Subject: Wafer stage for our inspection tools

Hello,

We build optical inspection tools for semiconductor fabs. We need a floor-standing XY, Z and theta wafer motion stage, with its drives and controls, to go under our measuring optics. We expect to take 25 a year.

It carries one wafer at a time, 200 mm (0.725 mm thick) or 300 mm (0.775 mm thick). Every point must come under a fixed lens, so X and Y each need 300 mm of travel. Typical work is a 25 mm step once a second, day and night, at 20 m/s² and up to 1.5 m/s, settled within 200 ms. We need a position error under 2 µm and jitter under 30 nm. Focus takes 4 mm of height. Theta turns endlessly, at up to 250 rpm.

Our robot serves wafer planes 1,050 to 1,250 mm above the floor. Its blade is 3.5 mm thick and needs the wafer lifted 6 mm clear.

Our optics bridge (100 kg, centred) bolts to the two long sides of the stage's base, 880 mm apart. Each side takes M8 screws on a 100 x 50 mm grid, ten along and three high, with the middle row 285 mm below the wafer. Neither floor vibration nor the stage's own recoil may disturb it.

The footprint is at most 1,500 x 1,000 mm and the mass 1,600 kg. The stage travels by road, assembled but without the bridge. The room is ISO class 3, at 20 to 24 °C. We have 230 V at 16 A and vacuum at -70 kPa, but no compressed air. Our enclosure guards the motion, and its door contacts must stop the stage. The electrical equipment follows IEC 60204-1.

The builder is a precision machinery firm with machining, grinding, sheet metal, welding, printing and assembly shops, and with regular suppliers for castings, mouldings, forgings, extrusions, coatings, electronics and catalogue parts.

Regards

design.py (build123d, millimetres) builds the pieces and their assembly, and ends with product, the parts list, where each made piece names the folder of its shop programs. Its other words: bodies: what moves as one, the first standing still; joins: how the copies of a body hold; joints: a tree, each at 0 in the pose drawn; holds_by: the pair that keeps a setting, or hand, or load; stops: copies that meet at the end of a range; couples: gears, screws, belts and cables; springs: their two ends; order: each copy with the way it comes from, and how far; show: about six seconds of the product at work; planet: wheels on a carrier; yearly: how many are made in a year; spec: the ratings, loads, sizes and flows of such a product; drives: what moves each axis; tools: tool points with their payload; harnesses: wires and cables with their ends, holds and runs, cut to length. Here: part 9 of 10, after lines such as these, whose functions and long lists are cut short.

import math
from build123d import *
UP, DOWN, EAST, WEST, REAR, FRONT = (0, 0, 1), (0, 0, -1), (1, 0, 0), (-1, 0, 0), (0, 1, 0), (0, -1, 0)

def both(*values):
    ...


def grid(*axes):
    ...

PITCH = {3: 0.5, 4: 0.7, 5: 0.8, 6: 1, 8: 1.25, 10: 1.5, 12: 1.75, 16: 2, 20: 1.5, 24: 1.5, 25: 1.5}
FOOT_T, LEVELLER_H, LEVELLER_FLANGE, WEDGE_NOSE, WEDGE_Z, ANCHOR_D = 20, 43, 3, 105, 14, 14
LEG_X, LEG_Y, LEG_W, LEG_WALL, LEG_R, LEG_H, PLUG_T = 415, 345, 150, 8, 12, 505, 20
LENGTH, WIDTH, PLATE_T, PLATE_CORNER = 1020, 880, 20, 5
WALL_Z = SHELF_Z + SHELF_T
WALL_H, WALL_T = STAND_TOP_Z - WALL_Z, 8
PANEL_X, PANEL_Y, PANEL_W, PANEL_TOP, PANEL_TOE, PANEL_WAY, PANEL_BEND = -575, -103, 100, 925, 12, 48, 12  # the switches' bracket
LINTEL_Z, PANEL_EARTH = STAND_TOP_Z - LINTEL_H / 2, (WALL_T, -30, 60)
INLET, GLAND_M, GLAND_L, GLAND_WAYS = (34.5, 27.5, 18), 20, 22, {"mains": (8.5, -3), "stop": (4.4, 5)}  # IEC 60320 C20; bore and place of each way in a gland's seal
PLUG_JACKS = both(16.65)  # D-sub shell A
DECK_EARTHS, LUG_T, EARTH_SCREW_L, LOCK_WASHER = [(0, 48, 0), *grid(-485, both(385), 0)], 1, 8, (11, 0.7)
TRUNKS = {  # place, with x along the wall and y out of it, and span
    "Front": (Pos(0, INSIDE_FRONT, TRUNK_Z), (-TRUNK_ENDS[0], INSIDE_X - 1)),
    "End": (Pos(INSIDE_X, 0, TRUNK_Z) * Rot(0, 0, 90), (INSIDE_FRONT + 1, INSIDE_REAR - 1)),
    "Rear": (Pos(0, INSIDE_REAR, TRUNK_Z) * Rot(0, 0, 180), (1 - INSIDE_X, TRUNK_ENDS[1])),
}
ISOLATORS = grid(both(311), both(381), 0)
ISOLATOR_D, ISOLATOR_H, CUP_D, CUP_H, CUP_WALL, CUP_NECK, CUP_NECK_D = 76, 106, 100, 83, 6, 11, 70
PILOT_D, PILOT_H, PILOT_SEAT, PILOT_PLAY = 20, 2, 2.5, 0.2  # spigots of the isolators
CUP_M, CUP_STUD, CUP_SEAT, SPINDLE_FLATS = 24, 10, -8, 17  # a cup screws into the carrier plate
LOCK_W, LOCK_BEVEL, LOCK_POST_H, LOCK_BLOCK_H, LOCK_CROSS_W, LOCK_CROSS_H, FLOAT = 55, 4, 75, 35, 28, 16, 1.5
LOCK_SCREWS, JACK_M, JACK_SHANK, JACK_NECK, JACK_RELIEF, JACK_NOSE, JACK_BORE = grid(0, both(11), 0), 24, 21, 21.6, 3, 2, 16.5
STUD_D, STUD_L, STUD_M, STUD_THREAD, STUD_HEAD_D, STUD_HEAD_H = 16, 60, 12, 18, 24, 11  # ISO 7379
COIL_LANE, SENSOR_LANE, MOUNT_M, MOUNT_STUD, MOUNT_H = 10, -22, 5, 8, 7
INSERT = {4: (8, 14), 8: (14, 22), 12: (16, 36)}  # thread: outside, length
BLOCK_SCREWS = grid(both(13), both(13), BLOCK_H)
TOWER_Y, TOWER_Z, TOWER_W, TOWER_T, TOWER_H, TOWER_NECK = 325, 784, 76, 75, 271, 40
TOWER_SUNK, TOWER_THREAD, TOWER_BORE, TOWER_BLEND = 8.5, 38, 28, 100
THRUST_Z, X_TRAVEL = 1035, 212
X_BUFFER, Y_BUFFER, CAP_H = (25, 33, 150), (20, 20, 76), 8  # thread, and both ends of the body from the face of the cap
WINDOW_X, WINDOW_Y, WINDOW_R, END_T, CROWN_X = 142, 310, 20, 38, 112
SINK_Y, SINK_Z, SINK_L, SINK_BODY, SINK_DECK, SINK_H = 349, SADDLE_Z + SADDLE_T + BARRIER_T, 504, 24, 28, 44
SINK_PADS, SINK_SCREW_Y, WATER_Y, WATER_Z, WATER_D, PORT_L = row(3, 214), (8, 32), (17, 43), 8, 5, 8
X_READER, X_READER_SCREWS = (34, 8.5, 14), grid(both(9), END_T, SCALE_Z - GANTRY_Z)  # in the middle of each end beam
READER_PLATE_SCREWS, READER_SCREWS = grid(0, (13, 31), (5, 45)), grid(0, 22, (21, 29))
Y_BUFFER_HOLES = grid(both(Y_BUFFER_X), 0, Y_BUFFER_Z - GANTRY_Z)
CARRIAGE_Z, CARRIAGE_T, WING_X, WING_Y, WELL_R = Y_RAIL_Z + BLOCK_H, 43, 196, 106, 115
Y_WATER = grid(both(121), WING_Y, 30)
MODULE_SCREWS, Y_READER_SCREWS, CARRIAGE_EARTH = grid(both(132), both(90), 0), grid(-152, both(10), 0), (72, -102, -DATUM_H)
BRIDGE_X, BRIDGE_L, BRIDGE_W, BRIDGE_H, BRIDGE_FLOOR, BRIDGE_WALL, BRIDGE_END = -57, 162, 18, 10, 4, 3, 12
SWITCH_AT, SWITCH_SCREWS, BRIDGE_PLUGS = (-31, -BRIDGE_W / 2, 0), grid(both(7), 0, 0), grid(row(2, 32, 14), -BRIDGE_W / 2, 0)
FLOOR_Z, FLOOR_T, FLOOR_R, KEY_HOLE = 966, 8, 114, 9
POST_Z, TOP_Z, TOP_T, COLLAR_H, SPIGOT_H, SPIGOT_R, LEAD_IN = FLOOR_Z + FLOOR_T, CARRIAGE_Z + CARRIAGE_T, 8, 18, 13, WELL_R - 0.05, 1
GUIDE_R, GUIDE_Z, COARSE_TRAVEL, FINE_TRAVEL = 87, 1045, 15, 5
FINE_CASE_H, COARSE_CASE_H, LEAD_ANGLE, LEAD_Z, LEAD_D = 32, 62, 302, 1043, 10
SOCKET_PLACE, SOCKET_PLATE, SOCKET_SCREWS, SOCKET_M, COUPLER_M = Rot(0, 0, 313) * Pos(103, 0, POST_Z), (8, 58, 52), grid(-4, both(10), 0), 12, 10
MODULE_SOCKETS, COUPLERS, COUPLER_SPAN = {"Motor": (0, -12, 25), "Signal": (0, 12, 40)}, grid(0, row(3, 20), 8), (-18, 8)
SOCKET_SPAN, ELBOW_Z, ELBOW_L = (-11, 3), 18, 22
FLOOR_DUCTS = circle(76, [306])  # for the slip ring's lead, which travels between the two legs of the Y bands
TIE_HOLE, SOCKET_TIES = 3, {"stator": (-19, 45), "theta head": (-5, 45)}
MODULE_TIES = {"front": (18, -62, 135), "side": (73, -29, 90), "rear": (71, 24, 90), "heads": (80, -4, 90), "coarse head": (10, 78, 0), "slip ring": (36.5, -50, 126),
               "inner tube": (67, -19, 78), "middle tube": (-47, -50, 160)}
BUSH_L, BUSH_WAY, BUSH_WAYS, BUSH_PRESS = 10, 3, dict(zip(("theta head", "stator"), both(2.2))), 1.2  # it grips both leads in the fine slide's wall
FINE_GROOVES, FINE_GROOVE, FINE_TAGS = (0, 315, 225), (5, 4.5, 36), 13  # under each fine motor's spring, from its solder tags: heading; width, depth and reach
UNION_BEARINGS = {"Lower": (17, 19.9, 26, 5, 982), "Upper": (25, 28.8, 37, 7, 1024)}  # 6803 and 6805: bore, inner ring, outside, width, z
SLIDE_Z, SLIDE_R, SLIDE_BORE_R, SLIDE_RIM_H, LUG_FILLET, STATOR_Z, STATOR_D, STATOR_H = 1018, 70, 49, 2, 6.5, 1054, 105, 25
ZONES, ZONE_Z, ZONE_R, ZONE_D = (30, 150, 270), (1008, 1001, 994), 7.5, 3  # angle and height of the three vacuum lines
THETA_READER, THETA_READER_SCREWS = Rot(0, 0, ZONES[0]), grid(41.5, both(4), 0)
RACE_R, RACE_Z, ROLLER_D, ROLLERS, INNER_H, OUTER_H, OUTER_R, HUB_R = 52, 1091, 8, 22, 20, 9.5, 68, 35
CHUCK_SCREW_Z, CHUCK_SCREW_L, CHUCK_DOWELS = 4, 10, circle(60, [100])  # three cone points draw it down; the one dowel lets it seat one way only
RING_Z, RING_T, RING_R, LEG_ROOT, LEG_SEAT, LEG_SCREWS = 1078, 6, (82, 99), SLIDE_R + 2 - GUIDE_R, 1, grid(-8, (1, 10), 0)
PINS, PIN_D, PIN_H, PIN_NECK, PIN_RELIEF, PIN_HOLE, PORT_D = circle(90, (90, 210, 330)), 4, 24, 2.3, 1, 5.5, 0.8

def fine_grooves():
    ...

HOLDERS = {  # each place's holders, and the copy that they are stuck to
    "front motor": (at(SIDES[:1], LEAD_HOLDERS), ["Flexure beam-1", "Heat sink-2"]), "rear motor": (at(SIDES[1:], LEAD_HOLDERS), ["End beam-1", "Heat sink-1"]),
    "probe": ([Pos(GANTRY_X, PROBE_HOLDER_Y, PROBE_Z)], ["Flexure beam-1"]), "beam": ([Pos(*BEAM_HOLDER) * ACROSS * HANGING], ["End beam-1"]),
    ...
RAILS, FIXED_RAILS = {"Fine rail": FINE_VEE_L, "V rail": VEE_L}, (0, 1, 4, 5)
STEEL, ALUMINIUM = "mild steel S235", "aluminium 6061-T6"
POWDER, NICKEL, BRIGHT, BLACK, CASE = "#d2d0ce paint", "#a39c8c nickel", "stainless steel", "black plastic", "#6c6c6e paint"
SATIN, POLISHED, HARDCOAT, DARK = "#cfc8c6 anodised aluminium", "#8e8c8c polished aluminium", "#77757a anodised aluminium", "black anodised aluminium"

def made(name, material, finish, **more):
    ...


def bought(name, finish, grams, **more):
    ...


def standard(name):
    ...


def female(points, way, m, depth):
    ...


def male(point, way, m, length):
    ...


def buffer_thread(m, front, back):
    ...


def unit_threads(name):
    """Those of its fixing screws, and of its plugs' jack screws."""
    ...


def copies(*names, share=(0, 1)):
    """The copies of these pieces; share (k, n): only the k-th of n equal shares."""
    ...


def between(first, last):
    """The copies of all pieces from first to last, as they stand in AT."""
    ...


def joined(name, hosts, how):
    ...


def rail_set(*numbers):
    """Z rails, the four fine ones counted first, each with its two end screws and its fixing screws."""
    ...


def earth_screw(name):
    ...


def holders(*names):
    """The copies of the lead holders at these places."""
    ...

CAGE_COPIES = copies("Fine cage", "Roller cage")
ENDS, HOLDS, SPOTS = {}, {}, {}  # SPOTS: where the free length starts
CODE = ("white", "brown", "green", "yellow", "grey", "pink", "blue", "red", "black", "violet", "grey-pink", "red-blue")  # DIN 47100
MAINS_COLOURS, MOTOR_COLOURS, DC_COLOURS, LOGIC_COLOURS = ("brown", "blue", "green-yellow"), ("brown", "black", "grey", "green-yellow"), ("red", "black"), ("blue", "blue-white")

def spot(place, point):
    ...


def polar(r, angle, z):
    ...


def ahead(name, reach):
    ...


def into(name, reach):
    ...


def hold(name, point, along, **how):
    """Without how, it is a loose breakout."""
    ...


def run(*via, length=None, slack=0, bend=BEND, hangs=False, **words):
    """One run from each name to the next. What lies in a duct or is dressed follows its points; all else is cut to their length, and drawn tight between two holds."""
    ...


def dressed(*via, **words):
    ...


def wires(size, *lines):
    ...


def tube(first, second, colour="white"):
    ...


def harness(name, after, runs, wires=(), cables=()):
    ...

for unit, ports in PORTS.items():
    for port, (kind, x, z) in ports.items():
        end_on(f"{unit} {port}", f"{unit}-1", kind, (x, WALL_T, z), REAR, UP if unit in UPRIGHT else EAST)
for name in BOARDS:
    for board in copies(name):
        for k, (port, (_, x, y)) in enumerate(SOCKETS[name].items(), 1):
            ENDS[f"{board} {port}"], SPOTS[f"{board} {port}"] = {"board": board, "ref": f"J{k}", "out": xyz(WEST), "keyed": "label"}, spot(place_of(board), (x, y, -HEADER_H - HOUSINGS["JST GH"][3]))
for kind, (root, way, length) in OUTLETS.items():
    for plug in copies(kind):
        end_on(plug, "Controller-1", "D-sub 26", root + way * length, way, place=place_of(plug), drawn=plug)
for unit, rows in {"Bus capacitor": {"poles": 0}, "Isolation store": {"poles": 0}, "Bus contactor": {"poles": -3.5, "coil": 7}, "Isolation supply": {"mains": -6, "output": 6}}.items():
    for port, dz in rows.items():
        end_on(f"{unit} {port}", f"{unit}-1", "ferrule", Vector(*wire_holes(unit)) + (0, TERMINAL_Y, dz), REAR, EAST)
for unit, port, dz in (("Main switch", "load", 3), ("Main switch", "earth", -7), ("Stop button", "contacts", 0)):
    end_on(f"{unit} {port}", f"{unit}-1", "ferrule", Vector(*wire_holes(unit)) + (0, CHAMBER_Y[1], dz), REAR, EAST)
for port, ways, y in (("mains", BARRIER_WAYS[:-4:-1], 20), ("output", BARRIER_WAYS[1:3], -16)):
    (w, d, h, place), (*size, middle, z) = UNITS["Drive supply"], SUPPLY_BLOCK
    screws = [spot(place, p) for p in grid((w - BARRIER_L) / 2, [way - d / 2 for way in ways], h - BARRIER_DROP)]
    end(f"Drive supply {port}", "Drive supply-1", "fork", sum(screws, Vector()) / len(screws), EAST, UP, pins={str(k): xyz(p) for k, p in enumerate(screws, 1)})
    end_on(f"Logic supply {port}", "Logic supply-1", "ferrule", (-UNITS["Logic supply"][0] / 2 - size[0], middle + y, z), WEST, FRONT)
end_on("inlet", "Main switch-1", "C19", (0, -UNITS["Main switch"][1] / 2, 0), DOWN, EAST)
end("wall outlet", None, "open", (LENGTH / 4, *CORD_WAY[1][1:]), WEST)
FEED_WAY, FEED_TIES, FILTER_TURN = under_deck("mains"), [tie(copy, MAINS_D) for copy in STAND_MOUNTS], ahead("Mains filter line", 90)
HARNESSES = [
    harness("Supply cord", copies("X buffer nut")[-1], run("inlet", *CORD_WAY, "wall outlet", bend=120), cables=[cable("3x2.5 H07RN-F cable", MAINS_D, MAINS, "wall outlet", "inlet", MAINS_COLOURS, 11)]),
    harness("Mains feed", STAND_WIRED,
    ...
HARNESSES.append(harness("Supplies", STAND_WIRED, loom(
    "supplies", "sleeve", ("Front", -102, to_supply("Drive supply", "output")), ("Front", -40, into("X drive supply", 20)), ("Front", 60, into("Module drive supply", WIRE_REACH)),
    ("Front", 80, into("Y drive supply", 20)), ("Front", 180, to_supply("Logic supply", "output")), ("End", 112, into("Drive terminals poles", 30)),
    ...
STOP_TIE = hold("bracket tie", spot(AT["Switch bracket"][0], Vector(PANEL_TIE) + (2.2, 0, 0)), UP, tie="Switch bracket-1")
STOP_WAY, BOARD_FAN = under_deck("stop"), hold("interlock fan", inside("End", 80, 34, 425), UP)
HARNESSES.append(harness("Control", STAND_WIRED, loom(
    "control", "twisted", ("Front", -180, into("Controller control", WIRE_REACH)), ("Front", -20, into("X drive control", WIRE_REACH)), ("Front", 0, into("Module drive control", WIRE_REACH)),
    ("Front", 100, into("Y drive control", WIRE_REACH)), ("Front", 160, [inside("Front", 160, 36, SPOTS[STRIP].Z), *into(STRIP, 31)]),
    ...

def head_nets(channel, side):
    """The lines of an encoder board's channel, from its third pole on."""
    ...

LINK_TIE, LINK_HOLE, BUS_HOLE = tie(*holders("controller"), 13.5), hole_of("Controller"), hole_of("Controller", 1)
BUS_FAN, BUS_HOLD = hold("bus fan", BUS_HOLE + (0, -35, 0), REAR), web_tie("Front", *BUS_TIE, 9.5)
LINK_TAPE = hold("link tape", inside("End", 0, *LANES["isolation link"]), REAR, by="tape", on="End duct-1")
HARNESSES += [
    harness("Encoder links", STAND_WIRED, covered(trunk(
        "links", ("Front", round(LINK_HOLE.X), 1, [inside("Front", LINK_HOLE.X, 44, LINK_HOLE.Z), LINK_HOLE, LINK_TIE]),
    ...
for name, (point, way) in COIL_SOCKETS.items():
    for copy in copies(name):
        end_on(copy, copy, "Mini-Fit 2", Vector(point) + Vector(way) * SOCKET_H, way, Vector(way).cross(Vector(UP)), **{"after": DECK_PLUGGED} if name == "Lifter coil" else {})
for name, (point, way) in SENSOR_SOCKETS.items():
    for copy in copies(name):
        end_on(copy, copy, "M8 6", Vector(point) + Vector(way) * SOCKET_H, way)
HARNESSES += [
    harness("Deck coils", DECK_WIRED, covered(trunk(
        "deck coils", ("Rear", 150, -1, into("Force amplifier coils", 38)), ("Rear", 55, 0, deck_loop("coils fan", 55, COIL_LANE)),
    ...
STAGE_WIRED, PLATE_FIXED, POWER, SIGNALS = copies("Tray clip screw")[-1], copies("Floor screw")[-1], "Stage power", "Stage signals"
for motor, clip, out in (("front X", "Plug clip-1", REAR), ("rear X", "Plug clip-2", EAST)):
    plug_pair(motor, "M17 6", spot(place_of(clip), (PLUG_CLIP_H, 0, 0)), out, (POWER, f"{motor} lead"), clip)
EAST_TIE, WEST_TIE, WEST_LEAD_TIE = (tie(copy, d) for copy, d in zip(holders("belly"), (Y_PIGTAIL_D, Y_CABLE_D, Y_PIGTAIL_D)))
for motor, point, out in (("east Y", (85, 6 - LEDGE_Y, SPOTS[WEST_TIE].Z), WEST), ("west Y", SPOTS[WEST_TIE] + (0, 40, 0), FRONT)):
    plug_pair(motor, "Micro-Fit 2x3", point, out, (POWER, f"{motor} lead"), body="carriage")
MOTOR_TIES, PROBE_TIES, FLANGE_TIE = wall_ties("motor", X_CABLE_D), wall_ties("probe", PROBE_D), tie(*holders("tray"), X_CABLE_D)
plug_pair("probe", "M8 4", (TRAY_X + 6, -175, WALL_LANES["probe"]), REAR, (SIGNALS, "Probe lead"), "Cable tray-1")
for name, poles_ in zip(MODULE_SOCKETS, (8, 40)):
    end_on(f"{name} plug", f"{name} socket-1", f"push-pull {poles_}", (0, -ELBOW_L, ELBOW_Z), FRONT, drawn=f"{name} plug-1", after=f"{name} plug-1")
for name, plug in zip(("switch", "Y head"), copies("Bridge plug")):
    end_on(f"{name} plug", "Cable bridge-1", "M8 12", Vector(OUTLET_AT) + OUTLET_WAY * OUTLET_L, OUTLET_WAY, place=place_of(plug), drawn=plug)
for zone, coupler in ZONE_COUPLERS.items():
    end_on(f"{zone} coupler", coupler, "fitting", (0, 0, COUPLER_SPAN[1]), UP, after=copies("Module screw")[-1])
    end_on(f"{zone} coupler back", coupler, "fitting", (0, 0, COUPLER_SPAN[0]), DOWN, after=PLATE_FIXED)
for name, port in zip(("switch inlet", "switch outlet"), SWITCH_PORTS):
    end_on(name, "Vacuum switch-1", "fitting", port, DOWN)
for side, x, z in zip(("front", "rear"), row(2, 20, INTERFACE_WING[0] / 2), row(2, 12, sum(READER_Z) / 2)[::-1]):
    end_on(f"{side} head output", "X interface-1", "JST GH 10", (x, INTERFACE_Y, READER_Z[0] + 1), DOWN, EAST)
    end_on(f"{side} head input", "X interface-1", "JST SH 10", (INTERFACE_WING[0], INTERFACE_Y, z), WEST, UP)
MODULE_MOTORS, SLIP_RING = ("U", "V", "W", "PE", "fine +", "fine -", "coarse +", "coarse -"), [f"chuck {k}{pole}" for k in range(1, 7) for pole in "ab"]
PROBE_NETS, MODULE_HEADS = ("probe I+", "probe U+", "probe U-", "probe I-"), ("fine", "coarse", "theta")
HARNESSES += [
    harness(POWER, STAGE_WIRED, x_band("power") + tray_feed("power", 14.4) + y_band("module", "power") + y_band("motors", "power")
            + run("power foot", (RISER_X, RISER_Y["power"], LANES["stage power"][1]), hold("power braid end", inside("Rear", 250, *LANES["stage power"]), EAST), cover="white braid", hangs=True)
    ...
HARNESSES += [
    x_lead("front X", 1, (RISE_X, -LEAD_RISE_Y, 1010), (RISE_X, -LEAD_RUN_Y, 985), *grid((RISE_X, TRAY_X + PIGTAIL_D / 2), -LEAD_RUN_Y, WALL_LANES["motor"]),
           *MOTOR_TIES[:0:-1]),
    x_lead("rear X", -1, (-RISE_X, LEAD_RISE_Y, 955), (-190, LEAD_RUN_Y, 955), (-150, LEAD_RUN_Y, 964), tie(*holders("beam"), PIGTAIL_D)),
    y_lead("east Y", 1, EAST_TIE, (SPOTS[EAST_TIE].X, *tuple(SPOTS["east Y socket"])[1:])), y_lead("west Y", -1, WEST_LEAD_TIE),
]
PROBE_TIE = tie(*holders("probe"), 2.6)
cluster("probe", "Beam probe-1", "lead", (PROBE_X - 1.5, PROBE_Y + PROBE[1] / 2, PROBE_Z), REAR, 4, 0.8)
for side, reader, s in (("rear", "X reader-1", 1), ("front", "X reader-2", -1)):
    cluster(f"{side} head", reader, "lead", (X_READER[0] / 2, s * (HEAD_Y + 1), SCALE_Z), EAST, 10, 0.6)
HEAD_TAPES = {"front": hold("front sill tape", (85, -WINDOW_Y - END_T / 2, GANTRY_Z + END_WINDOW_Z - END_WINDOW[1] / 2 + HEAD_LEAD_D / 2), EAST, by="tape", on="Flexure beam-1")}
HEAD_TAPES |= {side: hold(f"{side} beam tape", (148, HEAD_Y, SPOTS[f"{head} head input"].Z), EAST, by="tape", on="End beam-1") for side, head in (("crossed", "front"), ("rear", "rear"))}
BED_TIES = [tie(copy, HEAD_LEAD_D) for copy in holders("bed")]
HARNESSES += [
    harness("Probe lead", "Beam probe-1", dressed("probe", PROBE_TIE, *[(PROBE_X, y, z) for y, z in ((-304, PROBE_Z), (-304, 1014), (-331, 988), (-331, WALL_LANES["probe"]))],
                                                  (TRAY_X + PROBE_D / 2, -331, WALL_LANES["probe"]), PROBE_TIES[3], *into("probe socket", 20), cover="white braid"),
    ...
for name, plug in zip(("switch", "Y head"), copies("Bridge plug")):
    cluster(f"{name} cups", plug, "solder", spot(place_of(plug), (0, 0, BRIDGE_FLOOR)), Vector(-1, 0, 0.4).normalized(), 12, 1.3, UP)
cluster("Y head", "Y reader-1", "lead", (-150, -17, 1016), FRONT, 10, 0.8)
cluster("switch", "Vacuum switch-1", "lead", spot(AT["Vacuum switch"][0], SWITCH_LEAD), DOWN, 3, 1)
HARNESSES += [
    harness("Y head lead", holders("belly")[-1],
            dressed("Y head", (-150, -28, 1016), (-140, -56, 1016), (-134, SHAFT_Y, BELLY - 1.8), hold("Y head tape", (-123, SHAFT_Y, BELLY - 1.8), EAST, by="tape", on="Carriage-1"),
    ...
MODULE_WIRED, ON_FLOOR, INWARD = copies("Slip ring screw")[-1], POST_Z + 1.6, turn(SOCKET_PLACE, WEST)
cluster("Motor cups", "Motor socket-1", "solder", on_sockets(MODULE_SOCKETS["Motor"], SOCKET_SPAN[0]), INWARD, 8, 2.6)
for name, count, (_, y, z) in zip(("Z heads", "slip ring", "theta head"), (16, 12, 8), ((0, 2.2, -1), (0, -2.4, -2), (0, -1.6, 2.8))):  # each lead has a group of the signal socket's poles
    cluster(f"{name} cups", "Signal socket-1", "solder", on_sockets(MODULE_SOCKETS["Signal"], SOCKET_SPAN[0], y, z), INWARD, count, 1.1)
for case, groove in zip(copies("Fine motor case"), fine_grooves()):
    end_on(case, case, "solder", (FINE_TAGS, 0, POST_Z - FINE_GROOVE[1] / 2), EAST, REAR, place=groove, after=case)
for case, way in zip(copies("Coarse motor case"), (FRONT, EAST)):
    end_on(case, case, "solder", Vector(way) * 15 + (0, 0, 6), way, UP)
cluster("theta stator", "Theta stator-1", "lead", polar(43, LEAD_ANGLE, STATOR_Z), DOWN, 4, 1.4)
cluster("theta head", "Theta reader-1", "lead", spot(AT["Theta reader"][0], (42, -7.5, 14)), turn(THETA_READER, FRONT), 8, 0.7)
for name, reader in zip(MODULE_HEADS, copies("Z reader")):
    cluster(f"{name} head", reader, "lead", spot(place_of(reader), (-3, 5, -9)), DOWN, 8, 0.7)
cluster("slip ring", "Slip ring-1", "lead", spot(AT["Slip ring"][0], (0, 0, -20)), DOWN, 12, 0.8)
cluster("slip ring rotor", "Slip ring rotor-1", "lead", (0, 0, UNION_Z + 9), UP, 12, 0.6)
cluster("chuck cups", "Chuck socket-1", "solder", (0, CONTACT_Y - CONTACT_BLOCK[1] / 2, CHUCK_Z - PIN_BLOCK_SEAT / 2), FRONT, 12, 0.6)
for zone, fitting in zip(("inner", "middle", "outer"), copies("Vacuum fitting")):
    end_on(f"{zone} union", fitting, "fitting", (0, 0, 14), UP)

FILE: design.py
def floor_tie(name, z):
    x, y, angle = MODULE_TIES[name]
    return hold(f"{name} tie", (x, y, z), polar(1, angle, 0), tie="Z floor-1", after=PLATE_FIXED)


def to_slide(name, source, cover):
    """Up the socket plate to a tie, and in a free arc to the bush in the fine slide's wall."""
    (y, z), height, back = SOCKET_TIES[name], LEAD_Z + BUSH_WAYS[name], -SOCKET_PLATE[0] - 1.6
    foot = hold(f"{name} tie", spot(SOCKET_PLACE, (back, y, z)), UP, tie="Socket plate-1", after=PLATE_FIXED)
    bush = hold(f"{name} bush", polar(SLIDE_R - BUSH_L / 2, LEAD_ANGLE, height), polar(1, LEAD_ANGLE, 0), by="Lead bush-1")
    return dressed(*source, spot(SOCKET_PLACE, (back, y, z - 10)), foot, cover=cover) + run(foot, (*tuple(SPOTS[foot])[:2], height + 4), bush, cover=cover, bend=18, slack=2)


def to_tags(k):
    """Down into the groove under a fine motor's spring."""
    groove, reach, low = fine_grooves()[k], FINE_GROOVE[2], POST_Z - FINE_GROOVE[1] / 2
    return [spot(groove, (reach + 2, 0, ON_FLOOR + 0.5)), spot(groove, (reach - 7, 0, low)), f"Fine motor case-{k + 1}"]


def head_wires(name, cups):
    return wires("AWG30 PTFE", ["+5V", "GND", *head_nets(MODULE_HEADS.index(name) + 1, "IN")[:6]], f"{name} head", cups, CODE, (0.2, 0.2, *[0.01] * 6))


def in_series(name, cases, first_pin, amps):
    pins = [f"Motor cups.{first_pin}", *[f"{case}.{pin}" for case in cases for pin in (1, 2)], f"Motor cups.{first_pin + 1}"]
    nets = [f"{name} +", *[f"{name} link {k}" for k in range(1, len(cases))], f"{name} -"]
    return [[net, a, b, f"AWG22 PTFE {colour}", amps] for net, a, b, colour in zip(nets, pins[::2], pins[1::2], ("red", *["white"] * (len(cases) - 1), "black"))]


CUPS_FORK, BRAID_Z, (DUCT_X, DUCT_Y, _) = hold("motor cups fork", ahead("Motor cups", 13), INWARD), ON_FLOOR + 0.4, *FLOOR_DUCTS
FRONT_TIE, SIDE_TIE, REAR_TIE = (floor_tie(name, ON_FLOOR) for name in ("front", "side", "rear"))
HEADS_TIE, COARSE_TIE, UNDER_TIE = floor_tie("heads", BRAID_Z), floor_tie("coarse head", BRAID_Z), floor_tie("slip ring", FLOOR_Z - 2)
HARNESSES += [
    harness("Module motors", MODULE_WIRED,
            dressed("Motor cups", CUPS_FORK, (32, -76, ON_FLOOR + 8), (26, -70, ON_FLOOR), FRONT_TIE, (6, -50, ON_FLOOR), *to_tags(1)) + dressed(FRONT_TIE, *to_tags(2))
            + dressed(FRONT_TIE, (9, -53, ON_FLOOR), (-12, -53, ON_FLOOR), *into("Coarse motor case-2", 14))
            + dressed(CUPS_FORK, polar(72, 319, ON_FLOOR), (73, -39, ON_FLOOR), SIDE_TIE, REAR_TIE, (71, 36, ON_FLOOR), (48, 42, ON_FLOOR), *to_tags(0))
            + dressed(REAR_TIE, (71, 32, ON_FLOOR), *into("Coarse motor case-1", 7))
            + to_slide("stator", [CUPS_FORK], "twisted") + dressed("stator bush", polar(43, LEAD_ANGLE, SPOTS["stator bush"].Z), "theta stator"),
            wires("AWG20 PTFE", MODULE_MOTORS[:4], "Motor cups", "theta stator", MOTOR_COLOURS, 4) + in_series("fine", copies("Fine motor case"), 5, 1.5) + in_series("coarse", copies("Coarse motor case"), 7, 0.8)),
    harness("Z head leads", MODULE_WIRED,
            dressed("Z heads cups", ahead("Z heads cups", 12), (72, -42, 990), (80, -26, BRAID_Z), HEADS_TIE, (*tuple(SPOTS["fine head"])[:2], BRAID_Z), "fine head", cover="braid")
            + dressed(HEADS_TIE, (79, 36, ON_FLOOR + 2), (46, 44, ON_FLOOR + 4), (28, 78, BRAID_Z), COARSE_TIE, (*tuple(SPOTS["coarse head"])[:2], BRAID_Z), "coarse head", cover="braid"),
            head_wires("fine", "Z heads cups") + head_wires("coarse", ("Z heads cups", 9))),
    harness("Theta head lead", MODULE_WIRED, to_slide("theta head", into("theta head cups", 12)[::-1], "braid")
            + dressed("theta head bush", polar(43, LEAD_ANGLE, SPOTS["theta head bush"].Z), *[polar(43, angle, LEAD_Z - 9) for angle in (330, 360)], "theta head", cover="braid"),
            head_wires("theta", "theta head cups")),
    harness("Slip ring lead", MODULE_WIRED, dressed("slip ring cups", ahead("slip ring cups", 14), *grid(DUCT_X, DUCT_Y, (996, SPOTS[UNDER_TIE].Z)), UNDER_TIE, cover="braid")
            + run(UNDER_TIE, *[SPOTS[UNDER_TIE] + polar(reach, MODULE_TIES["slip ring"][2], -drop) for reach, drop in ((12, 0), (34, 22))], (0, 0, FLOOR_Z - 24), "slip ring", cover="braid", bend=16),
            wires("AWG28 PTFE", SLIP_RING, "slip ring", "slip ring cups", CODE, 0.5)),
    harness("Chuck leads", MODULE_WIRED, dressed("slip ring rotor", (0, 0, SPOTS["chuck cups"].Z), "chuck cups"), wires("AWG30 PTFE", SLIP_RING, "slip ring rotor", "chuck cups", CODE, 0.5)),
    *[harness(f"{zone.capitalize()} zone tube", copies("Vacuum fitting")[-1], run(f"{zone} coupler back", *via, f"{zone} union", bend=20), cables=[tube(f"{zone} coupler back", f"{zone} union")]) for zone, via in (
        ("inner", [(63, -38, 981), floor_tie("inner tube", ON_FLOOR + 3.6), (71, 0, 981), (72, 36, 1000), polar(50, ZONES[0], ZONE_Z[0])]),
        ("middle", [(30, -62, 982), (-25, -58, 978), floor_tie("middle tube", BRAID_Z), (-72, -40, 980), (-66, 34, 1000), polar(50, ZONES[1], ZONE_Z[1])]),
        ("outer", [(46, -52, 984), polar(58, ZONES[2], ZONE_Z[2])]))],
]

CAGES = [("fine z", FINE_TRAVEL)] * 2 + [("coarse z", COARSE_TRAVEL)] * 2  # each rolls half as far as its slide
CAGE_RATIO = (1 - ROLLER_D / math.sqrt(8) / RACE_R) / 2
JACK_TURN = 360 * FLOAT / PITCH[JACK_M]  # until it meets the block
WATER_WAYS = ([grid(both(SINK_L / 2 + PORT_L), s * (SINK_Y + y), SINK_Z + WATER_Z) for s in (-1, 1) for y in WATER_Y]
              + [grid(x, both(y + PORT_L), CARRIAGE_Z + z) for x, y, z in Y_WATER])

product = {
    "name": "Five-axis wafer stage",
    "yearly": 25,
    "pieces": {
        "Floor plate": made("Floor plate", STEEL, NICKEL),
        "Leveller": bought("wedge leveller 20 kN with M16 stud", "dark grey paint", 4200, material="cast iron", threads=male((0, 0, LEVELLER_H), UP, 16, PLUG_T + 18)),
        "Leveller screw": standard("ISO7380 M6x16"),
        "Leveller nut": standard("ISO4032 M16"),
        "Leg": made("Leg", STEEL, POWDER),
        "Leg plug": made("Leg plug", STEEL, POWDER),
        "Stand top": made("Stand top", STEEL, POWDER),
        "Shelf": made("Shelf", STEEL, POWDER),
        "Front web": made("Front web", STEEL, POWDER),
        "Rear web": made("Rear web", STEEL, POWDER),
        "End plate": made("End plate", STEEL, POWDER),
        "Portal plate": made("Portal plate", STEEL, POWDER, threads=female([(PANEL_Y, LINTEL_Z - WALL_Z, 0)], UP, GLAND_M, WALL_T)),
        "Switch bracket": made("Switch bracket", STEEL, POWDER, threads=female([(PANEL_WAY, 0, 0)], UP, GLAND_M, WALL_T)),
        "X transport washer": bought("large washer ISO 7093 M8", BRIGHT, 6),
        "X transport screw": standard("ISO4017 M8x130"),
        "Y transport sleeve": bought("spacer 12 x 4.5 x 20", "aluminium", 5, material=ALUMINIUM),
        "Y transport screw": standard("ISO4762 M4x35"),
        "Drive supply": bought("power supply 230 V to 72 V 1000 W", CASE, 2500, threads=unit_threads("Drive supply")),
        "Logic supply": bought("power supply 230 V to 24 V 600 W", CASE, 2100, threads=unit_threads("Logic supply")),
        "X drive": bought("servo amplifier, 2 channels, 72 V 16 A, 32 A peak, safe torque off, rear sockets", CASE, 1300, threads=unit_threads("X drive")),
        "Y drive": bought("servo amplifier, 2 channels, 72 V 8 A, 16 A peak, safe torque off, rear sockets", CASE, 1300, threads=unit_threads("Y drive")),
        "Controller": bought("motion controller, 8 axes, sine and cosine inputs to 500 kHz with 16384 steps a period, 24 V 25 W", "#4a4644 paint", 1400, threads=unit_threads("Controller")),
        "Module drive": bought("servo amplifier, 3 channels, 72 V 5 A, safe torque off, rear sockets", BLACK, 1000, threads=unit_threads("Module drive")),
        "Terminal strip": bought("feed-through terminal strip, 12 poles, 32 A, with two bridges of 4", "light grey plastic", 180, threads=unit_threads("Terminal strip")),
        "Mains box": bought("mains unit 230 V 16 A with breaker, safety relay (0.3 s off-delay) and contactor, wired from behind", POWDER, 1400, threads=unit_threads("Mains box")),
        "Mains filter": bought("mains filter 230 V 16 A", CASE, 800, threads=unit_threads("Mains filter")),
        "Drive terminals": bought("covered distribution block 72 V 20 A, with ways fused at 16, 6.3 and 6.3 A", "#b4b4b6 plastic", 300, threads=unit_threads("Drive terminals")),
        "Logic terminals": bought("covered distribution block 24 V 25 A, with ways fused at 12.5, 5 and three at 1 A", "#b4b4b6 plastic", 300, threads=unit_threads("Logic terminals")),
        "Isolation controller": bought("vibration isolation controller, 6 axes with stage feedforward, 4 coil amplifiers, 24 V 200 W", CASE, 2600, threads=unit_threads("Isolation controller")),
        "Isolation supply": bought("power supply 230 V to 100 V 600 W, with constant-current start", CASE, 2100, threads=unit_threads("Isolation supply")),
        "Isolation store": bought("supercapacitor module 4 F, 0.2 ohm, 100 V, with fuse, balancing and a dump relay that empties it when the mains is off", CASE, 2400,
                                  threads=unit_threads("Isolation store")),
        "Force amplifier": bought("voice coil amplifier, 6 channels, 100 V 5 A, 15 A peak", CASE, 4000, threads=unit_threads("Force amplifier")),
        "Vacuum manifold": bought("vacuum manifold with three 3/2 solenoid valves 24 V 1 W and supply switch", "aluminium", 700, threads=unit_threads("Vacuum manifold")),
        "Main switch": bought("enclosed main switch 230 V 16 A with fused appliance inlet", "yellow plastic", 325, threads=unit_threads("Main switch")),
        "Switch knob": bought("enclosed main switch 230 V 16 A with fused appliance inlet", "red plastic", 25),
        "Stop button": bought("enclosed emergency stop button, 2 NC, 24 V", "yellow plastic", 170, threads=unit_threads("Stop button")),
        "Stop head": bought("enclosed emergency stop button, 2 NC, 24 V", "red plastic", 30),
        "Bus capacitor": bought("DC link capacitor module 0.3 F, 72 V, with precharge, bleeder and brake chopper", CASE, 5500, threads=unit_threads("Bus capacitor")),
        "Bus contactor": bought("enclosed DC contactor 72 V 50 A, coil 24 V, with precharge and a dump resistor on its load side", CASE, 900, threads=unit_threads("Bus contactor")),
        "Unit screw": standard("ISO4762 M4x16"),
        **{name: bought(f"D-sub plug, 26 poles, with {hood} and M3 jack screws", "#3a3634 paint", grams, threads=[t for p in grid(0, 0, PLUG_JACKS) for t in male(p, REAR, 3, 4)])
           for name, hood, grams in (("Plug", "angled hood, two outlets", 45), ("Bus plug", "angled hood, one outlet", 42))},
        "Encoder board": made("Encoder board", "FR4", "green plastic"),
        "Interlock board": made("Interlock board", "FR4", "green plastic"),
        "Board spacer": bought("spacer 6 x 3.2 x 6", "white plastic", 0.14, material="PA6"),
        "Board screw": standard("ISO7380 M3x12"),
        "Earth screw": bought("socket head screw M6 x 8 with captive toothed lock washer, for one ring terminal", BRIGHT, 5, material="stainless steel 304",
                              threads=male((0, 0, 0), DOWN, 6, EARTH_SCREW_L - LOCK_WASHER[1])),
        "Gland": bought("cable gland M20 x 1.5 with a seal for two cables, 8.5 and 4.4", "grey plastic", 11, material="PA6", threads=male((0, 0, 0), DOWN, GLAND_M, WALL_T)),
        "Grommet": bought("sleeve grommet 24 x 8", "black rubber", 1, material="TPE"),
        "Front duct": bought("slotted wiring duct 60 x 60, cut to length", "grey plastic", 240, material="PVC"),
        "Front duct cover": bought("cover for wiring duct 60, cut to length", "grey plastic", 95, material="PVC"),
        "End duct": bought("slotted wiring duct 60 x 60, cut to length", "grey plastic", 160, material="PVC"),
        "End duct cover": bought("cover for wiring duct 60, cut to length", "grey plastic", 55, material="PVC"),
        "Rear duct": bought("slotted wiring duct 60 x 60, cut to length", "grey plastic", 260, material="PVC"),
        "Rear duct cover": bought("cover for wiring duct 60, cut to length", "grey plastic", 105, material="PVC"),
        "Duct screw": standard("ISO7380 M4x8"),
        "Base plate": made("Base plate", STEEL, NICKEL),
        "Base washer": standard("ISO7089 M10"),
        "Base screw": standard("ISO4762 M10x40"),
        "Isolator": bought("damped spring isolator 76 x 106 with levelling spindle, 2.5 kN, 180 N/mm each way", NICKEL, 1400, threads=female([(0, 0, -PILOT_H)], UP, 8, 16) + female([(0, 0, ISOLATOR_H + PILOT_H)], DOWN, 8, 16)),
        "Isolator cup": made("Isolator cup", STEEL, NICKEL, threads=male((0, 0, JACK_RELIEF), UP, CUP_M, CUP_STUD - JACK_RELIEF)),
        "Cup screw": standard("ISO4762 M8x20"),
        "Actuator yoke": bought("magnet yoke for flat voice coil 150 N", NICKEL, 7000),
        "Actuator coil": bought("flat voice coil 150 N, 24 V 50 W", "#3c3c3e plastic", 1100),
        "Long actuator yoke": bought("magnet yoke for flat voice coil 300 N", NICKEL, 14000),
        "Long actuator coil": bought("flat voice coil 300 N, 750 N peak, 24 V 100 W", "#3c3c3e plastic", 2200),
        "Actuator screw": standard("ISO4017 M6x120"),
        "Lifter case": bought("flanged voice coil 120 x 126, 250 N, 900 N peak, 24 V 100 W", NICKEL, 6000),
        "Lifter coil": bought("flanged voice coil 120 x 126, 250 N, 900 N peak, 24 V 100 W", "#3c3c3e plastic", 1500),
        "Lifter screw": standard("ISO4762 M6x16"),
        "Wide sensor": bought("inertial vibration sensor, two axes, 24 V", NICKEL, 2600),
        "Wide sensor lid": bought("inertial vibration sensor, two axes, 24 V", "#c4c8ca paint", 200),
        "Narrow sensor": bought("inertial vibration sensor, one axis, 24 V", NICKEL, 1800),
        "Narrow sensor lid": bought("inertial vibration sensor, one axis, 24 V", "#c4c8ca paint", 200),
        "Hanger screw": standard("ISO4762 M6x16"),
        "Sensor screw": standard("ISO4762 M6x120"),
        "Lattice guard": made("Lattice guard", "steel DC01", NICKEL),
        "Lock post": made("Lock post", STEEL, NICKEL, threads=female([(0, 0, LOCK_POST_H)], DOWN, JACK_M, JACK_SHANK + JACK_RELIEF)),
        "Lock jack": made("Lock jack", "stainless steel 303", BRIGHT, threads=male((0, 0, -JACK_RELIEF), DOWN, JACK_M, JACK_SHANK - JACK_RELIEF)),
        "Lock stud": bought("shoulder screw ISO 7379 16 x 60, M12", BRIGHT, 145, threads=male((0, 0, 0), DOWN, STUD_M, STUD_THREAD)),
        "Lock block": made("Lock block", STEEL, NICKEL),
        "Deck screw": standard("ISO4762 M8x20"),
        "Lock screw": standard("ISO4762 M8x20"),
        "Carrier plate": made("Carrier plate", STEEL, NICKEL, threads=female(ISOLATORS, UP, CUP_M, PLATE_T)),
        "Tie mount": bought("cable tie mount 16 x 12 with M5 stud", BLACK, 2.5, material="PA6", threads=male((0, 0, 0), WEST, MOUNT_M, MOUNT_STUD)),
        "Granite": made("Granite", "granite", "#4c4a4d granite"),
        "Insert M4": bought("bonded threaded insert M4 for stone", BRIGHT, 4, material="stainless steel 316", threads=female([(0, 0, 0)], DOWN, 4, INSERT[4][1])),
        "Insert M8": bought("bonded threaded insert M8 for stone", BRIGHT, 18, material="stainless steel 316", threads=female([(0, 0, 0)], DOWN, 8, INSERT[8][1])),
        "Insert M12": bought("bonded threaded insert M12 for stone", BRIGHT, 25, material="stainless steel 316", threads=female([(0, 0, 0)], DOWN, 12, INSERT[12][1])),
        "Granite screw": standard("ISO4762 M12x45"),
        "X beam": made("X beam", STEEL, "chrome"),
        "Beam screw": standard("ISO4762 M8x50"),
        "Type plate": bought("self-adhesive aluminium plate 53 x 27", "#8a8a8e anodised aluminium", 1.2, material=ALUMINIUM),
        "X yoke": made("X yoke", STEEL, NICKEL),
        "X yoke plate": made("X yoke plate", STEEL, NICKEL),
        "X magnet": bought("pole pair of block magnets N45 26 x 8 x 70, nickel plated, bonded with a spacer at pitch 28.5", NICKEL, 220, material="magnet NdFeB"),
        "X yoke screw": standard("ISO10642 M3x16"),
        "X track screw": standard("ISO4762 M5x40"),
        "X rail": bought("profile rail size 15 x 1020", BRIGHT, 1450, material="bearing steel 100Cr6"),
        "X rail screw": standard("ISO4762 M4x16"),
        "X scale": bought("optical scale 896, 20 um, with limit marks, on carrier", BRIGHT, 450),
        "Scale screw": standard("ISO7380 M3x6"),
        "Stop tower": made("Stop tower", ALUMINIUM, POLISHED, threads=female([(0, 0, THRUST_Z - TOWER_Z)], EAST, 25, TOWER_THREAD)),
        "Tower screw": standard("ISO4762 M8x80"),
        "X buffer": bought("hydraulic shock absorber M25 x 1.5, stroke 25, 130 J", "#4a4a4c steel", 355, threads=buffer_thread(*X_BUFFER)),
        "X buffer cap": bought("hydraulic shock absorber M25 x 1.5, stroke 25, 130 J", "white plastic", 30),
        "X buffer nut": bought("lock nut M25 x 1.5", "blackened steel", 25, threads=female([(0, 0, 0)], UP, 25, 8)),
        "X block": bought("recirculating ball block size 15 with wipers and grease nipple, preloaded", BRIGHT, 180, material="bearing steel 100Cr6", threads=female(BLOCK_SCREWS, DOWN, 4, 7)),
        "End beam": made("End beam", ALUMINIUM, POLISHED, threads=female(Y_BUFFER_HOLES, REAR, 20, END_T)),
        "Flexure beam": made("Flexure beam", ALUMINIUM, POLISHED, threads=female(Y_BUFFER_HOLES, REAR, 20, END_T)),
        "X block screw": standard("ISO4762 M4x12"),
        "Y bed": made("Y bed", ALUMINIUM, DARK),
        "Bed screw": standard("ISO4762 M5x40"),
        "Bed dowel": standard("ISO2338 5x20"),
        "Truss": made("Truss", ALUMINIUM, SATIN),
        "Warning plate": bought("self-adhesive aluminium plate 78 x 48", "#b4b4b4 anodised aluminium", 3, material=ALUMINIUM),
        "Flange screw": standard("ISO4762 M4x12"),
        "Wall screw": standard("ISO4762 M4x12"),
        "Y yoke": made("Y yoke", STEEL, NICKEL),
        "Y yoke plate": made("Y yoke plate", STEEL, NICKEL),
        "Y magnet": bought("row of 13 block magnets N45 19 x 5 x 52, nickel plated, bonded with spacers at pitch 21", NICKEL, 485, material="magnet NdFeB"),
        "Y yoke screw": standard("ISO10642 M4x16"),
        "Y track screw": standard("ISO4762 M4x16"),
        "Y rail": bought("profile rail size 15 x 580", BRIGHT, 820, material="bearing steel 100Cr6"),
        "Y rail screw": standard("ISO4762 M4x16"),
        "Y scale": bought("Invar optical scale 390, 20 um, with limit marks, on floating tape with a bonded datum in its middle", BRIGHT, 55),
        "Y buffer": bought("hydraulic shock absorber M20 x 1.5, stroke 12, 25 J", BRIGHT, 120, threads=buffer_thread(*Y_BUFFER)),
        "Y buffer cap": bought("hydraulic shock absorber M20 x 1.5, stroke 12, 25 J", "light grey plastic", 12),
        "Y buffer nut": bought("lock nut M20 x 1.5", BRIGHT, 9, threads=female([(0, 0, 0)], UP, 20, 6)),
        "X reader": bought("miniature optical encoder read head with sine, cosine and limit outputs, 5 V", BLACK, 10, threads=female(X_READER_SCREWS, REAR, 3, 6)),
        "X head screw": standard("ISO4762 M3x30"),
        "X interface": bought("sine and cosine conditioner for two encoder read heads, 5 V", BLACK, 40, threads=female(READER_SCREWS, WEST, 3, 8)),
        "Reader plate": made("Reader plate", ALUMINIUM, "aluminium"),

        "X reader screw": standard("ISO10642 M3x8"),
        "Heat sink": made("Heat sink", ALUMINIUM, SATIN),
        "Barrier": made("Barrier", "G10 laminate", "#8c9470 plastic"),
        "Sink screw": standard("ISO4762 M5x40"),
        "Water fitting": bought("push-in fitting M6 for 4 mm tube", BRIGHT, 5, material="stainless steel 316", threads=male((0, 0, 0), DOWN, 6, 4)),
        "X forcer": made("X forcer", "cast epoxy", BLACK),
        "X spine": made("X spine", ALUMINIUM, DARK),
        "X liner": bought("ceramic-filled glass-epoxy insulating strip 0.5 x 11, 2 W/m K, cut to length", BLACK, 6),
        "X coil": made("X coil", "copper winding", "copper"),
        "X phase board": made("X phase board", "FR4", "green plastic"),
        "X thermistor": bought("triple PTC thermistor 110 C, 3 x 150 ohm, insulated", BLACK, 0.4),
        "X skin": bought("self-adhesive polyimide film 0.1, cut to size", BLACK, 11),
        "X fin strip": made("X fin strip", ALUMINIUM, HARDCOAT),
        "X forcer screw": standard("ISO4762 M4x35"),
        "Lead holder": bought("self-adhesive cable tie mount 16 x 12", BLACK, 0.7, material="PA6"),
        "Plug clip": bought("self-adhesive snap clip for 21 mm", BLACK, 2.5, material="PA6"),
        "Edge guard": bought("grommet strip for 1.5 sheet, cut to length", "black rubber", 2.5, material="TPE", flexible=True),
        "Beam probe": bought("Pt100 surface probe 10 x 5 x 6, four wires", "aluminium", 1),
        "Cable tray": made("Cable tray", "aluminium 5052-H32", DARK),
        "Tray screw": standard("ISO4762 M4x8"),
        "Cable bracket": made("Cable bracket", ALUMINIUM, "aluminium"),
        "Bracket screw": standard("ISO4762 M4x16"),
        "Clamp bar": made("Clamp bar", ALUMINIUM, HARDCOAT),
        "Band guide": made("Band guide", "aluminium 5052-H32", HARDCOAT),
        "Bar screw": standard("ISO4762 M4x16"),
        "Band clip": made("Band clip", ALUMINIUM, DARK),
        "Moving clip": made("Moving clip", ALUMINIUM, DARK),
        "Clip lid": made("Clip lid", "stainless steel 304", BRIGHT),
        "Lid screw": standard("ISO10642 M3x8"),
        "Tray clip screw": standard("ISO7380 M4x10"),
        "Y block": bought("recirculating ball block size 15 with wipers and grease nipple, preloaded", BRIGHT, 180, material="bearing steel 100Cr6", threads=female(BLOCK_SCREWS, DOWN, 4, 7)),
        "Carriage": made("Carriage", ALUMINIUM, HARDCOAT),
        "Y block screw": standard("ISO4762 M4x16"),
        "Y forcer": made("Y forcer", "cast epoxy", BLACK),
        "Y spine": made("Y spine", ALUMINIUM, DARK),
        "Y liner": bought("ceramic-filled glass-epoxy insulating strip 0.5 x 11, 2 W/m K, cut to length", BLACK, 2.3),
        "Y coil": made("Y coil", "copper winding", "copper"),
        "Y phase board": made("Y phase board", "FR4", "green plastic"),
        "Y thermistor": bought("triple PTC thermistor 110 C, 3 x 150 ohm, insulated", BLACK, 0.4),
        "Y skin": bought("self-adhesive polyimide film 0.1, cut to size", BLACK, 3),
        "Y fin strip": made("Y fin strip", ALUMINIUM, SATIN),
        "Y forcer screw": standard("ISO4762 M3x25"),
        "Carriage fitting": bought("push-in fitting M6 for 4 mm tube", BRIGHT, 5, material="stainless steel 316", threads=male((0, 0, 0), DOWN, 6, 4)),
        "Y reader": bought("optical encoder read head with sine, cosine and limit outputs, upright, 5 V", BLACK, 40, threads=female(Y_READER_SCREWS, DOWN, 3, 8)),
        "Y reader screw": standard("ISO4762 M3x12"),
        "Cable bridge": made("Cable bridge", ALUMINIUM, NICKEL),
        "Bridge screw": standard("ISO4762 M3x20"),
        "Bridge plug": bought("panel socket M8 with angled plug, 12 poles", BRIGHT, 12, threads=male((0, 0, 0), UP, 8, BRIDGE_FLOOR)),
        "Vacuum switch": bought("in-line vacuum switch for 4 mm tube, 0 to -100 kPa, 24 V", "grey plastic", 20, threads=female(SWITCH_SCREWS, DOWN, 3, 8)),
        "Switch screw": standard("ISO4762 M3x10"),
        "Clip arm": made("Clip arm", ALUMINIUM, DARK),
        "Arm screw": standard("ISO4762 M4x25"),
        "Tie plate": made("Tie plate", "aluminium 5052-H32", DARK),
        "Plate guard": bought("self-adhesive edge trim for 2 mm sheet, cut to length", "black rubber", 3, material="TPE", flexible=True),
        "Tie plate screw": standard("ISO4762 M4x8"),
        "Moving clip screw": standard("ISO4762 M4x16"),
        "Z floor": made("Z floor", ALUMINIUM, DARK),
        "Socket plate": made("Socket plate", ALUMINIUM, DARK),
        **{f"{name} {part}": bought(f"keyed push-pull panel socket M12 with angled plug, {poles}", BRIGHT, grams, **more)
           for name, poles in zip(MODULE_SOCKETS, ("8 poles, 5 A", "40 poles, 1 A"))
           for part, grams, more in (("socket", 9, {"threads": male((0, 0, 0), DOWN, SOCKET_M, -SOCKET_SPAN[0])}), ("plug", 24, {}))},
        "Tube coupler": bought("push-in bulkhead coupler M10 for 4 mm tube", BRIGHT, 9, material="stainless steel 316", threads=male((0, 0, 0), DOWN, COUPLER_M, SOCKET_PLATE[0])),
        "Guide post": made("Guide post", ALUMINIUM, DARK),
        "Floor screw": standard("ISO4762 M4x10"),
        "Post dowel": standard("ISO2338 4x16"),
        "Z top": made("Z top", ALUMINIUM, HARDCOAT),
        "Top screw": standard("ISO4762 M4x35"),
        "Module screw": standard("ISO4762 M5x12"),
        "Stop pin": bought("hardened dowel pin ISO 8734 4 x 30", BRIGHT, 3, material="bearing steel 100Cr6"),
        "Fine stop pin": bought("hardened dowel pin ISO 8734 6 x 32", BRIGHT, 7, material="bearing steel 100Cr6"),
        "Preload screw": standard("ISO4026 M4x16"),
        "Z reader": bought("miniature optical encoder read head with sine and cosine outputs, 5 V", BLACK, 8),
        "Z reader screw": standard("ISO4762 M3x16"),
        "Fine motor case": bought("voice coil motor 40 x 40, 25 N, 75 N peak, 6 mm, 24 V", BRIGHT, 210, threads=female([(0, 0, 0)], UP, 4, 8)),
        "Coarse motor case": bought("voice coil motor with rod 30 x 62, 7 N, 21 N peak, 16 mm, 24 V", BRIGHT, 190, threads=female([(0, 0, 0)], UP, 4, 8)),
        "Dashpot case": bought("air dashpot 14 x 62, 16 mm, 80 N s/m", BLACK, 14, threads=female([(0, 0, 0)], UP, 4, 8)),
        "Fine spring": made("Fine spring", "stainless steel 304", BRIGHT),
        "Coarse spring": made("Coarse spring", "stainless steel 304", BRIGHT),
        "Fine cage": bought("crossed roller cage, rollers of 3, cut to length", BRIGHT, 4.1),
        "Roller cage": bought("crossed roller cage, rollers of 3, cut to length", BRIGHT, 2.3),
        "Cage roller": bought("crossed roller cage, rollers of 3, cut to length", BRIGHT, 0.15),
        "V rail": made("V rail", "tool steel O1", "steel"),
        "V rail screw": standard("ISO4762 M3x10"),
        "Fine rail": made("Fine rail", "tool steel O1", "steel"),
        "Fine rail screw": standard("ISO4762 M3x10"),
        "End screw": bought("end screw M3 for size 3 rails", BRIGHT, 1, threads=male((0, 0, 0), DOWN, 3, 5)),
        "Z scale": bought("self-adhesive optical scale 32, 20 um", "brass", 1),
        "Coarse slide": made("Coarse slide", ALUMINIUM, SATIN, threads=female(PINS, UP, 3, RING_T)),
        "Coarse leg": made("Coarse leg", ALUMINIUM, SATIN),
        "Leg screw": standard("ISO4762 M3x8"),
        "Coarse motor rod": bought("voice coil motor with rod 30 x 62, 7 N, 21 N peak, 16 mm, 24 V", BRIGHT, 35, threads=female([(0, 0, 0)], DOWN, 3, 9)),
        "Dashpot rod": bought("air dashpot 14 x 62, 16 mm, 80 N s/m", BRIGHT, 4, threads=female([(0, 0, 0)], DOWN, 3, 9)),
        "Rod screw": standard("ISO4762 M3x10"),
        "Lift pin": made("Lift pin", "stainless steel 303", BRIGHT, threads=male((0, 0, -1), DOWN, 3, RING_T - 1)),
        "Pin tip": made("Pin tip", "PEEK", "#e6dfcf plastic"),
        "Fine slide": made("Fine slide", ALUMINIUM, SATIN),
        "Stop pad": bought("polyurethane bumper 7 x 4 x 7.5, 95 Shore A", "black rubber", 0.25, material="TPU"),
        "Slide floor": made("Slide floor", ALUMINIUM, SATIN),
        "Slide screw": standard("ISO4762 M4x12"),
        "Union": made("Union", "phosphor bronze", "bronze"),
        **{f"{name} bearing {ring}": standard(f"BEARING {size}") for name, size in (("Lower", 6803), ("Upper", 6805)) for ring in ("outer", "inner")},
        "Union pin": standard("ISO2338 4x16"),
        "Wave spring": bought("wave washer for a bearing of 37, 3 high free, 25 N at 1.5", BRIGHT, 0.6, material="stainless spring steel 301"),
        "Circlip": bought("circlip DIN 471 17 x 1", BRIGHT, 0.8, material="stainless spring steel 301", flexible=True),
        "Fine motor coil": bought("voice coil motor 40 x 40, 25 N, 75 N peak, 6 mm, 24 V", "copper", 45, threads=female([(0, 0, 0)], DOWN, 4, 9)),
        "Coil screw": standard("ISO4762 M4x12"),
        "Vacuum fitting": bought("push-in fitting M5 for 4 mm tube", BRIGHT, 4, material="stainless steel 316", threads=male((0, 0, 0), DOWN, 5, 4)),
        "Slip ring": bought("capsule slip ring, 12 ways, 1 A", BLACK, 18),
        "Slip ring screw": standard("ISO4762 M3x8"),
        "Lead bush": bought("sealing insert for an M16 gland, two ways of 3 mm", "black rubber", 0.7, material="TPE"),
        "Theta stator": bought("stator for frameless torque motor 105 x 25, 2.5 N m, 5 N m peak, 72 V", BLACK, 620),
        "Theta reader": bought("optical angle encoder read head with sine and cosine outputs, 5 V", BLACK, 12, threads=female(THETA_READER_SCREWS, UP, 3, 8)),
        "Theta reader screw": standard("ISO10642 M3x12"),
        "Outer ring": made("Outer ring", "bearing steel 100Cr6", "steel"),
        "Bearing shield": made("Bearing shield", "stainless steel 303", BRIGHT),
        "Grease nipple": bought("flush grease nipple 5 x 6 with ball", BRIGHT, 0.7, material="stainless steel 303"),
        "Outer ring screw": standard("ISO4762 M4x25"),
        "Theta cage": made("Theta cage", "stainless steel 304", BRIGHT),
        "Roller": bought("bearing roller 8 x 7.7", BRIGHT, 3, material="bearing steel 100Cr6"),
        "Inner ring": made("Inner ring", "bearing steel 100Cr6", "steel"),
        "Hub": made("Hub", ALUMINIUM, HARDCOAT),
        "Inner ring screw": standard("ISO4762 M4x12"),
        "Theta rotor": bought("magnet rotor for frameless torque motor 105 x 25, 2.5 N m, 5 N m peak, 72 V", BRIGHT, 210),
        "Ring scale": bought("optical ring scale 68 with index", BRIGHT, 90),
        "Slip ring rotor": bought("capsule slip ring, 12 ways, 1 A", BLACK, 3),
        "Chuck socket": bought("spring-pin connector, 12 poles at 2.54, stroke 1.4, with solder cups", BLACK, 2),
        "Zone seal": bought("ORING 4x1.5", "black rubber", 0.1, material="rubber FKM"),
        "Chuck dowel": standard("ISO2338 3x12"),
        "Chuck": made("Chuck", ALUMINIUM, SATIN),
        "Chuck plug": bought("pad block for spring pins, 12 poles at 2.54, with a Pt100 and an earthing eye", BLACK, 1.5),
        "Contact screw": standard("ISO10642 M3x8"),
        "Channel plug": bought("sealing plug 3 x 5", SATIN, 0.1, material=ALUMINIUM),
        "Chuck screw": bought("set screw with cone point ISO 4027 M4 x 10", BRIGHT, 0.7, threads=male((0, 0, 2), UP, 4, CHUCK_SCREW_L - 2)),
    },
    "bodies": {
        "frame": [],  # carrier plate, granite and all that is fixed to them float on the isolators, within FLOAT
        "gantry": between("X block", "Bracket screw") + ["Clamp bar-1", "Clamp bar-2", "Band clip-1", earth_screw("gantry")] + holders("front motor", "rear motor", "probe", "beam", "tray", "bed")
        + copies("Band guide", "Tray clip screw") + copies("Bar screw")[:6] + copies("Clip lid", "Lid screw", share=(0, 2)),
        "carriage": between("Y block", "Coarse spring") + ["Moving clip-1", earth_screw("carriage")] + holders("belly") + copies("Clip lid", "Lid screw", share=(1, 2)) + rail_set(*FIXED_RAILS),
        "pins": between("Coarse slide", "Pin tip") + ["Z scale-2"] + rail_set(6, 7),
        "focus": between("Fine slide", "Outer ring screw") + ["Z scale-1"] + rail_set(2, 3),
        "table": between("Inner ring", "Chuck screw"),
        **{f"cage {k + 1}": [cage] for k, cage in enumerate(CAGE_COPIES)},
        **{f"roller {k + 1}": [roller] for k, roller in enumerate(copies("Cage roller"))},  # the others in each cage turn too
        "theta cage": copies("Theta cage") + copies("Roller")[1:],  # these rollers turn as the first does
        "theta roller": ["Roller-1"],
        **{f"jack {k + 1}": [jack] for k, jack in enumerate(copies("Lock jack"))},
        "knob": ["Switch knob-1"],
        "button": ["Stop head-1"],
    },
    "joins": [
        # Medium threadlocker holds the lift pins and the screws of gantry, carriage and module, and is not listed
        # MAG fillet welds, in stitches of 50 at a pitch of 100
        *[[copy, plate, "weld"] for copy in copies("Leg", "Front web", "Rear web", "End plate", "Portal plate") for plate in ("Stand top-1", "Shelf-1")],
        *[[copy, "End plate-1", "weld"] for copy in copies("Front web", "Rear web")], *joined("Leg", copies("End plate", "Portal plate"), "weld"),
        *joined("Leg plug", copies("Leg"), "weld"),
        *[[f"{wall} duct cover-1", f"{wall} duct-1", "snap"] for wall in TRUNKS],
        *[join for m in INSERT for join in joined(f"Insert M{m}", ["Granite-1"], "glue")],
        *[join for a in "XY" for join in joined(f"{a} magnet", [c for pair in zip(copies(f"{a} yoke"), copies(f"{a} yoke plate")) for c in pair], "glue")],
        *[join for a in "XY" for name in ("coil", "thermistor") for join in joined(f"{a} {name}", copies(f"{a} phase board"), "solder")],
        *[join for a in "XY" for name, host in (("skin", "forcer"), ("liner", "spine")) for join in joined(f"{a} {name}", copies(f"{a} {host}"), "glue")],
        # The resin is cast round its inserts under vacuum, not injected
        *[[resin, copy, how] for a in "XY" for name in ("spine", "liner", "coil", "thermistor", "phase board") for copy, resin, how in joined(f"{a} {name}", copies(f"{a} forcer"), "overmould")],
        *joined("Type plate", ["X beam-2"], "glue"), *joined("Warning plate", copies("Truss"), "glue"), *joined("Y scale", ["Y bed-2"], "glue"), *joined("Z scale", ["Fine slide-1", "Coarse leg-1"], "glue"),
        *joined("Fine stop pin", copies("Guide post")[:2], "press"), *joined("Stop pin", copies("Guide post")[2:], "press"), *joined("Stop pad", ["Fine slide-1"], "glue"),
        *joined("Bed dowel", copies("Y bed"), "press"), *joined("Post dowel", copies("Guide post")[:2] * 2, "press"), *joined("Pin tip", copies("Lift pin"), "press"),
        *[[f"{name} bearing inner-1", "Hub-1", "press"] for name in UNION_BEARINGS], *joined("Circlip", ["Hub-1"], "snap"), *joined("Union pin", ["Slide floor-1"], "press"),
        *joined("Bearing shield", copies("Outer ring"), "glue"), *joined("Grease nipple", ["Outer ring-2"], "glue"),
        *joined("Chuck dowel", ["Hub-1"], "press"), *joined("Channel plug", ["Chuck-1"], "glue"),
        *joined("Theta stator", ["Fine slide-1"], "glue"), *[[copy, "Hub-1", "glue"] for copy in copies("Theta rotor", "Ring scale", "Slip ring rotor")],
        *joined("Lead holder", [host for _, hosts in HOLDERS.values() for host in hosts], "glue"), *joined("Plug clip", ["Cable tray-1", "End beam-1"], "glue"),
        *joined("Edge guard", ["Cable tray-1"], "snap"), *joined("Plate guard", ["Tie plate-1"], "glue"), *joined("Lead bush", ["Fine slide-1"], "press"),
        *joined("Beam probe", ["Flexure beam-1"], "glue"),
    ],
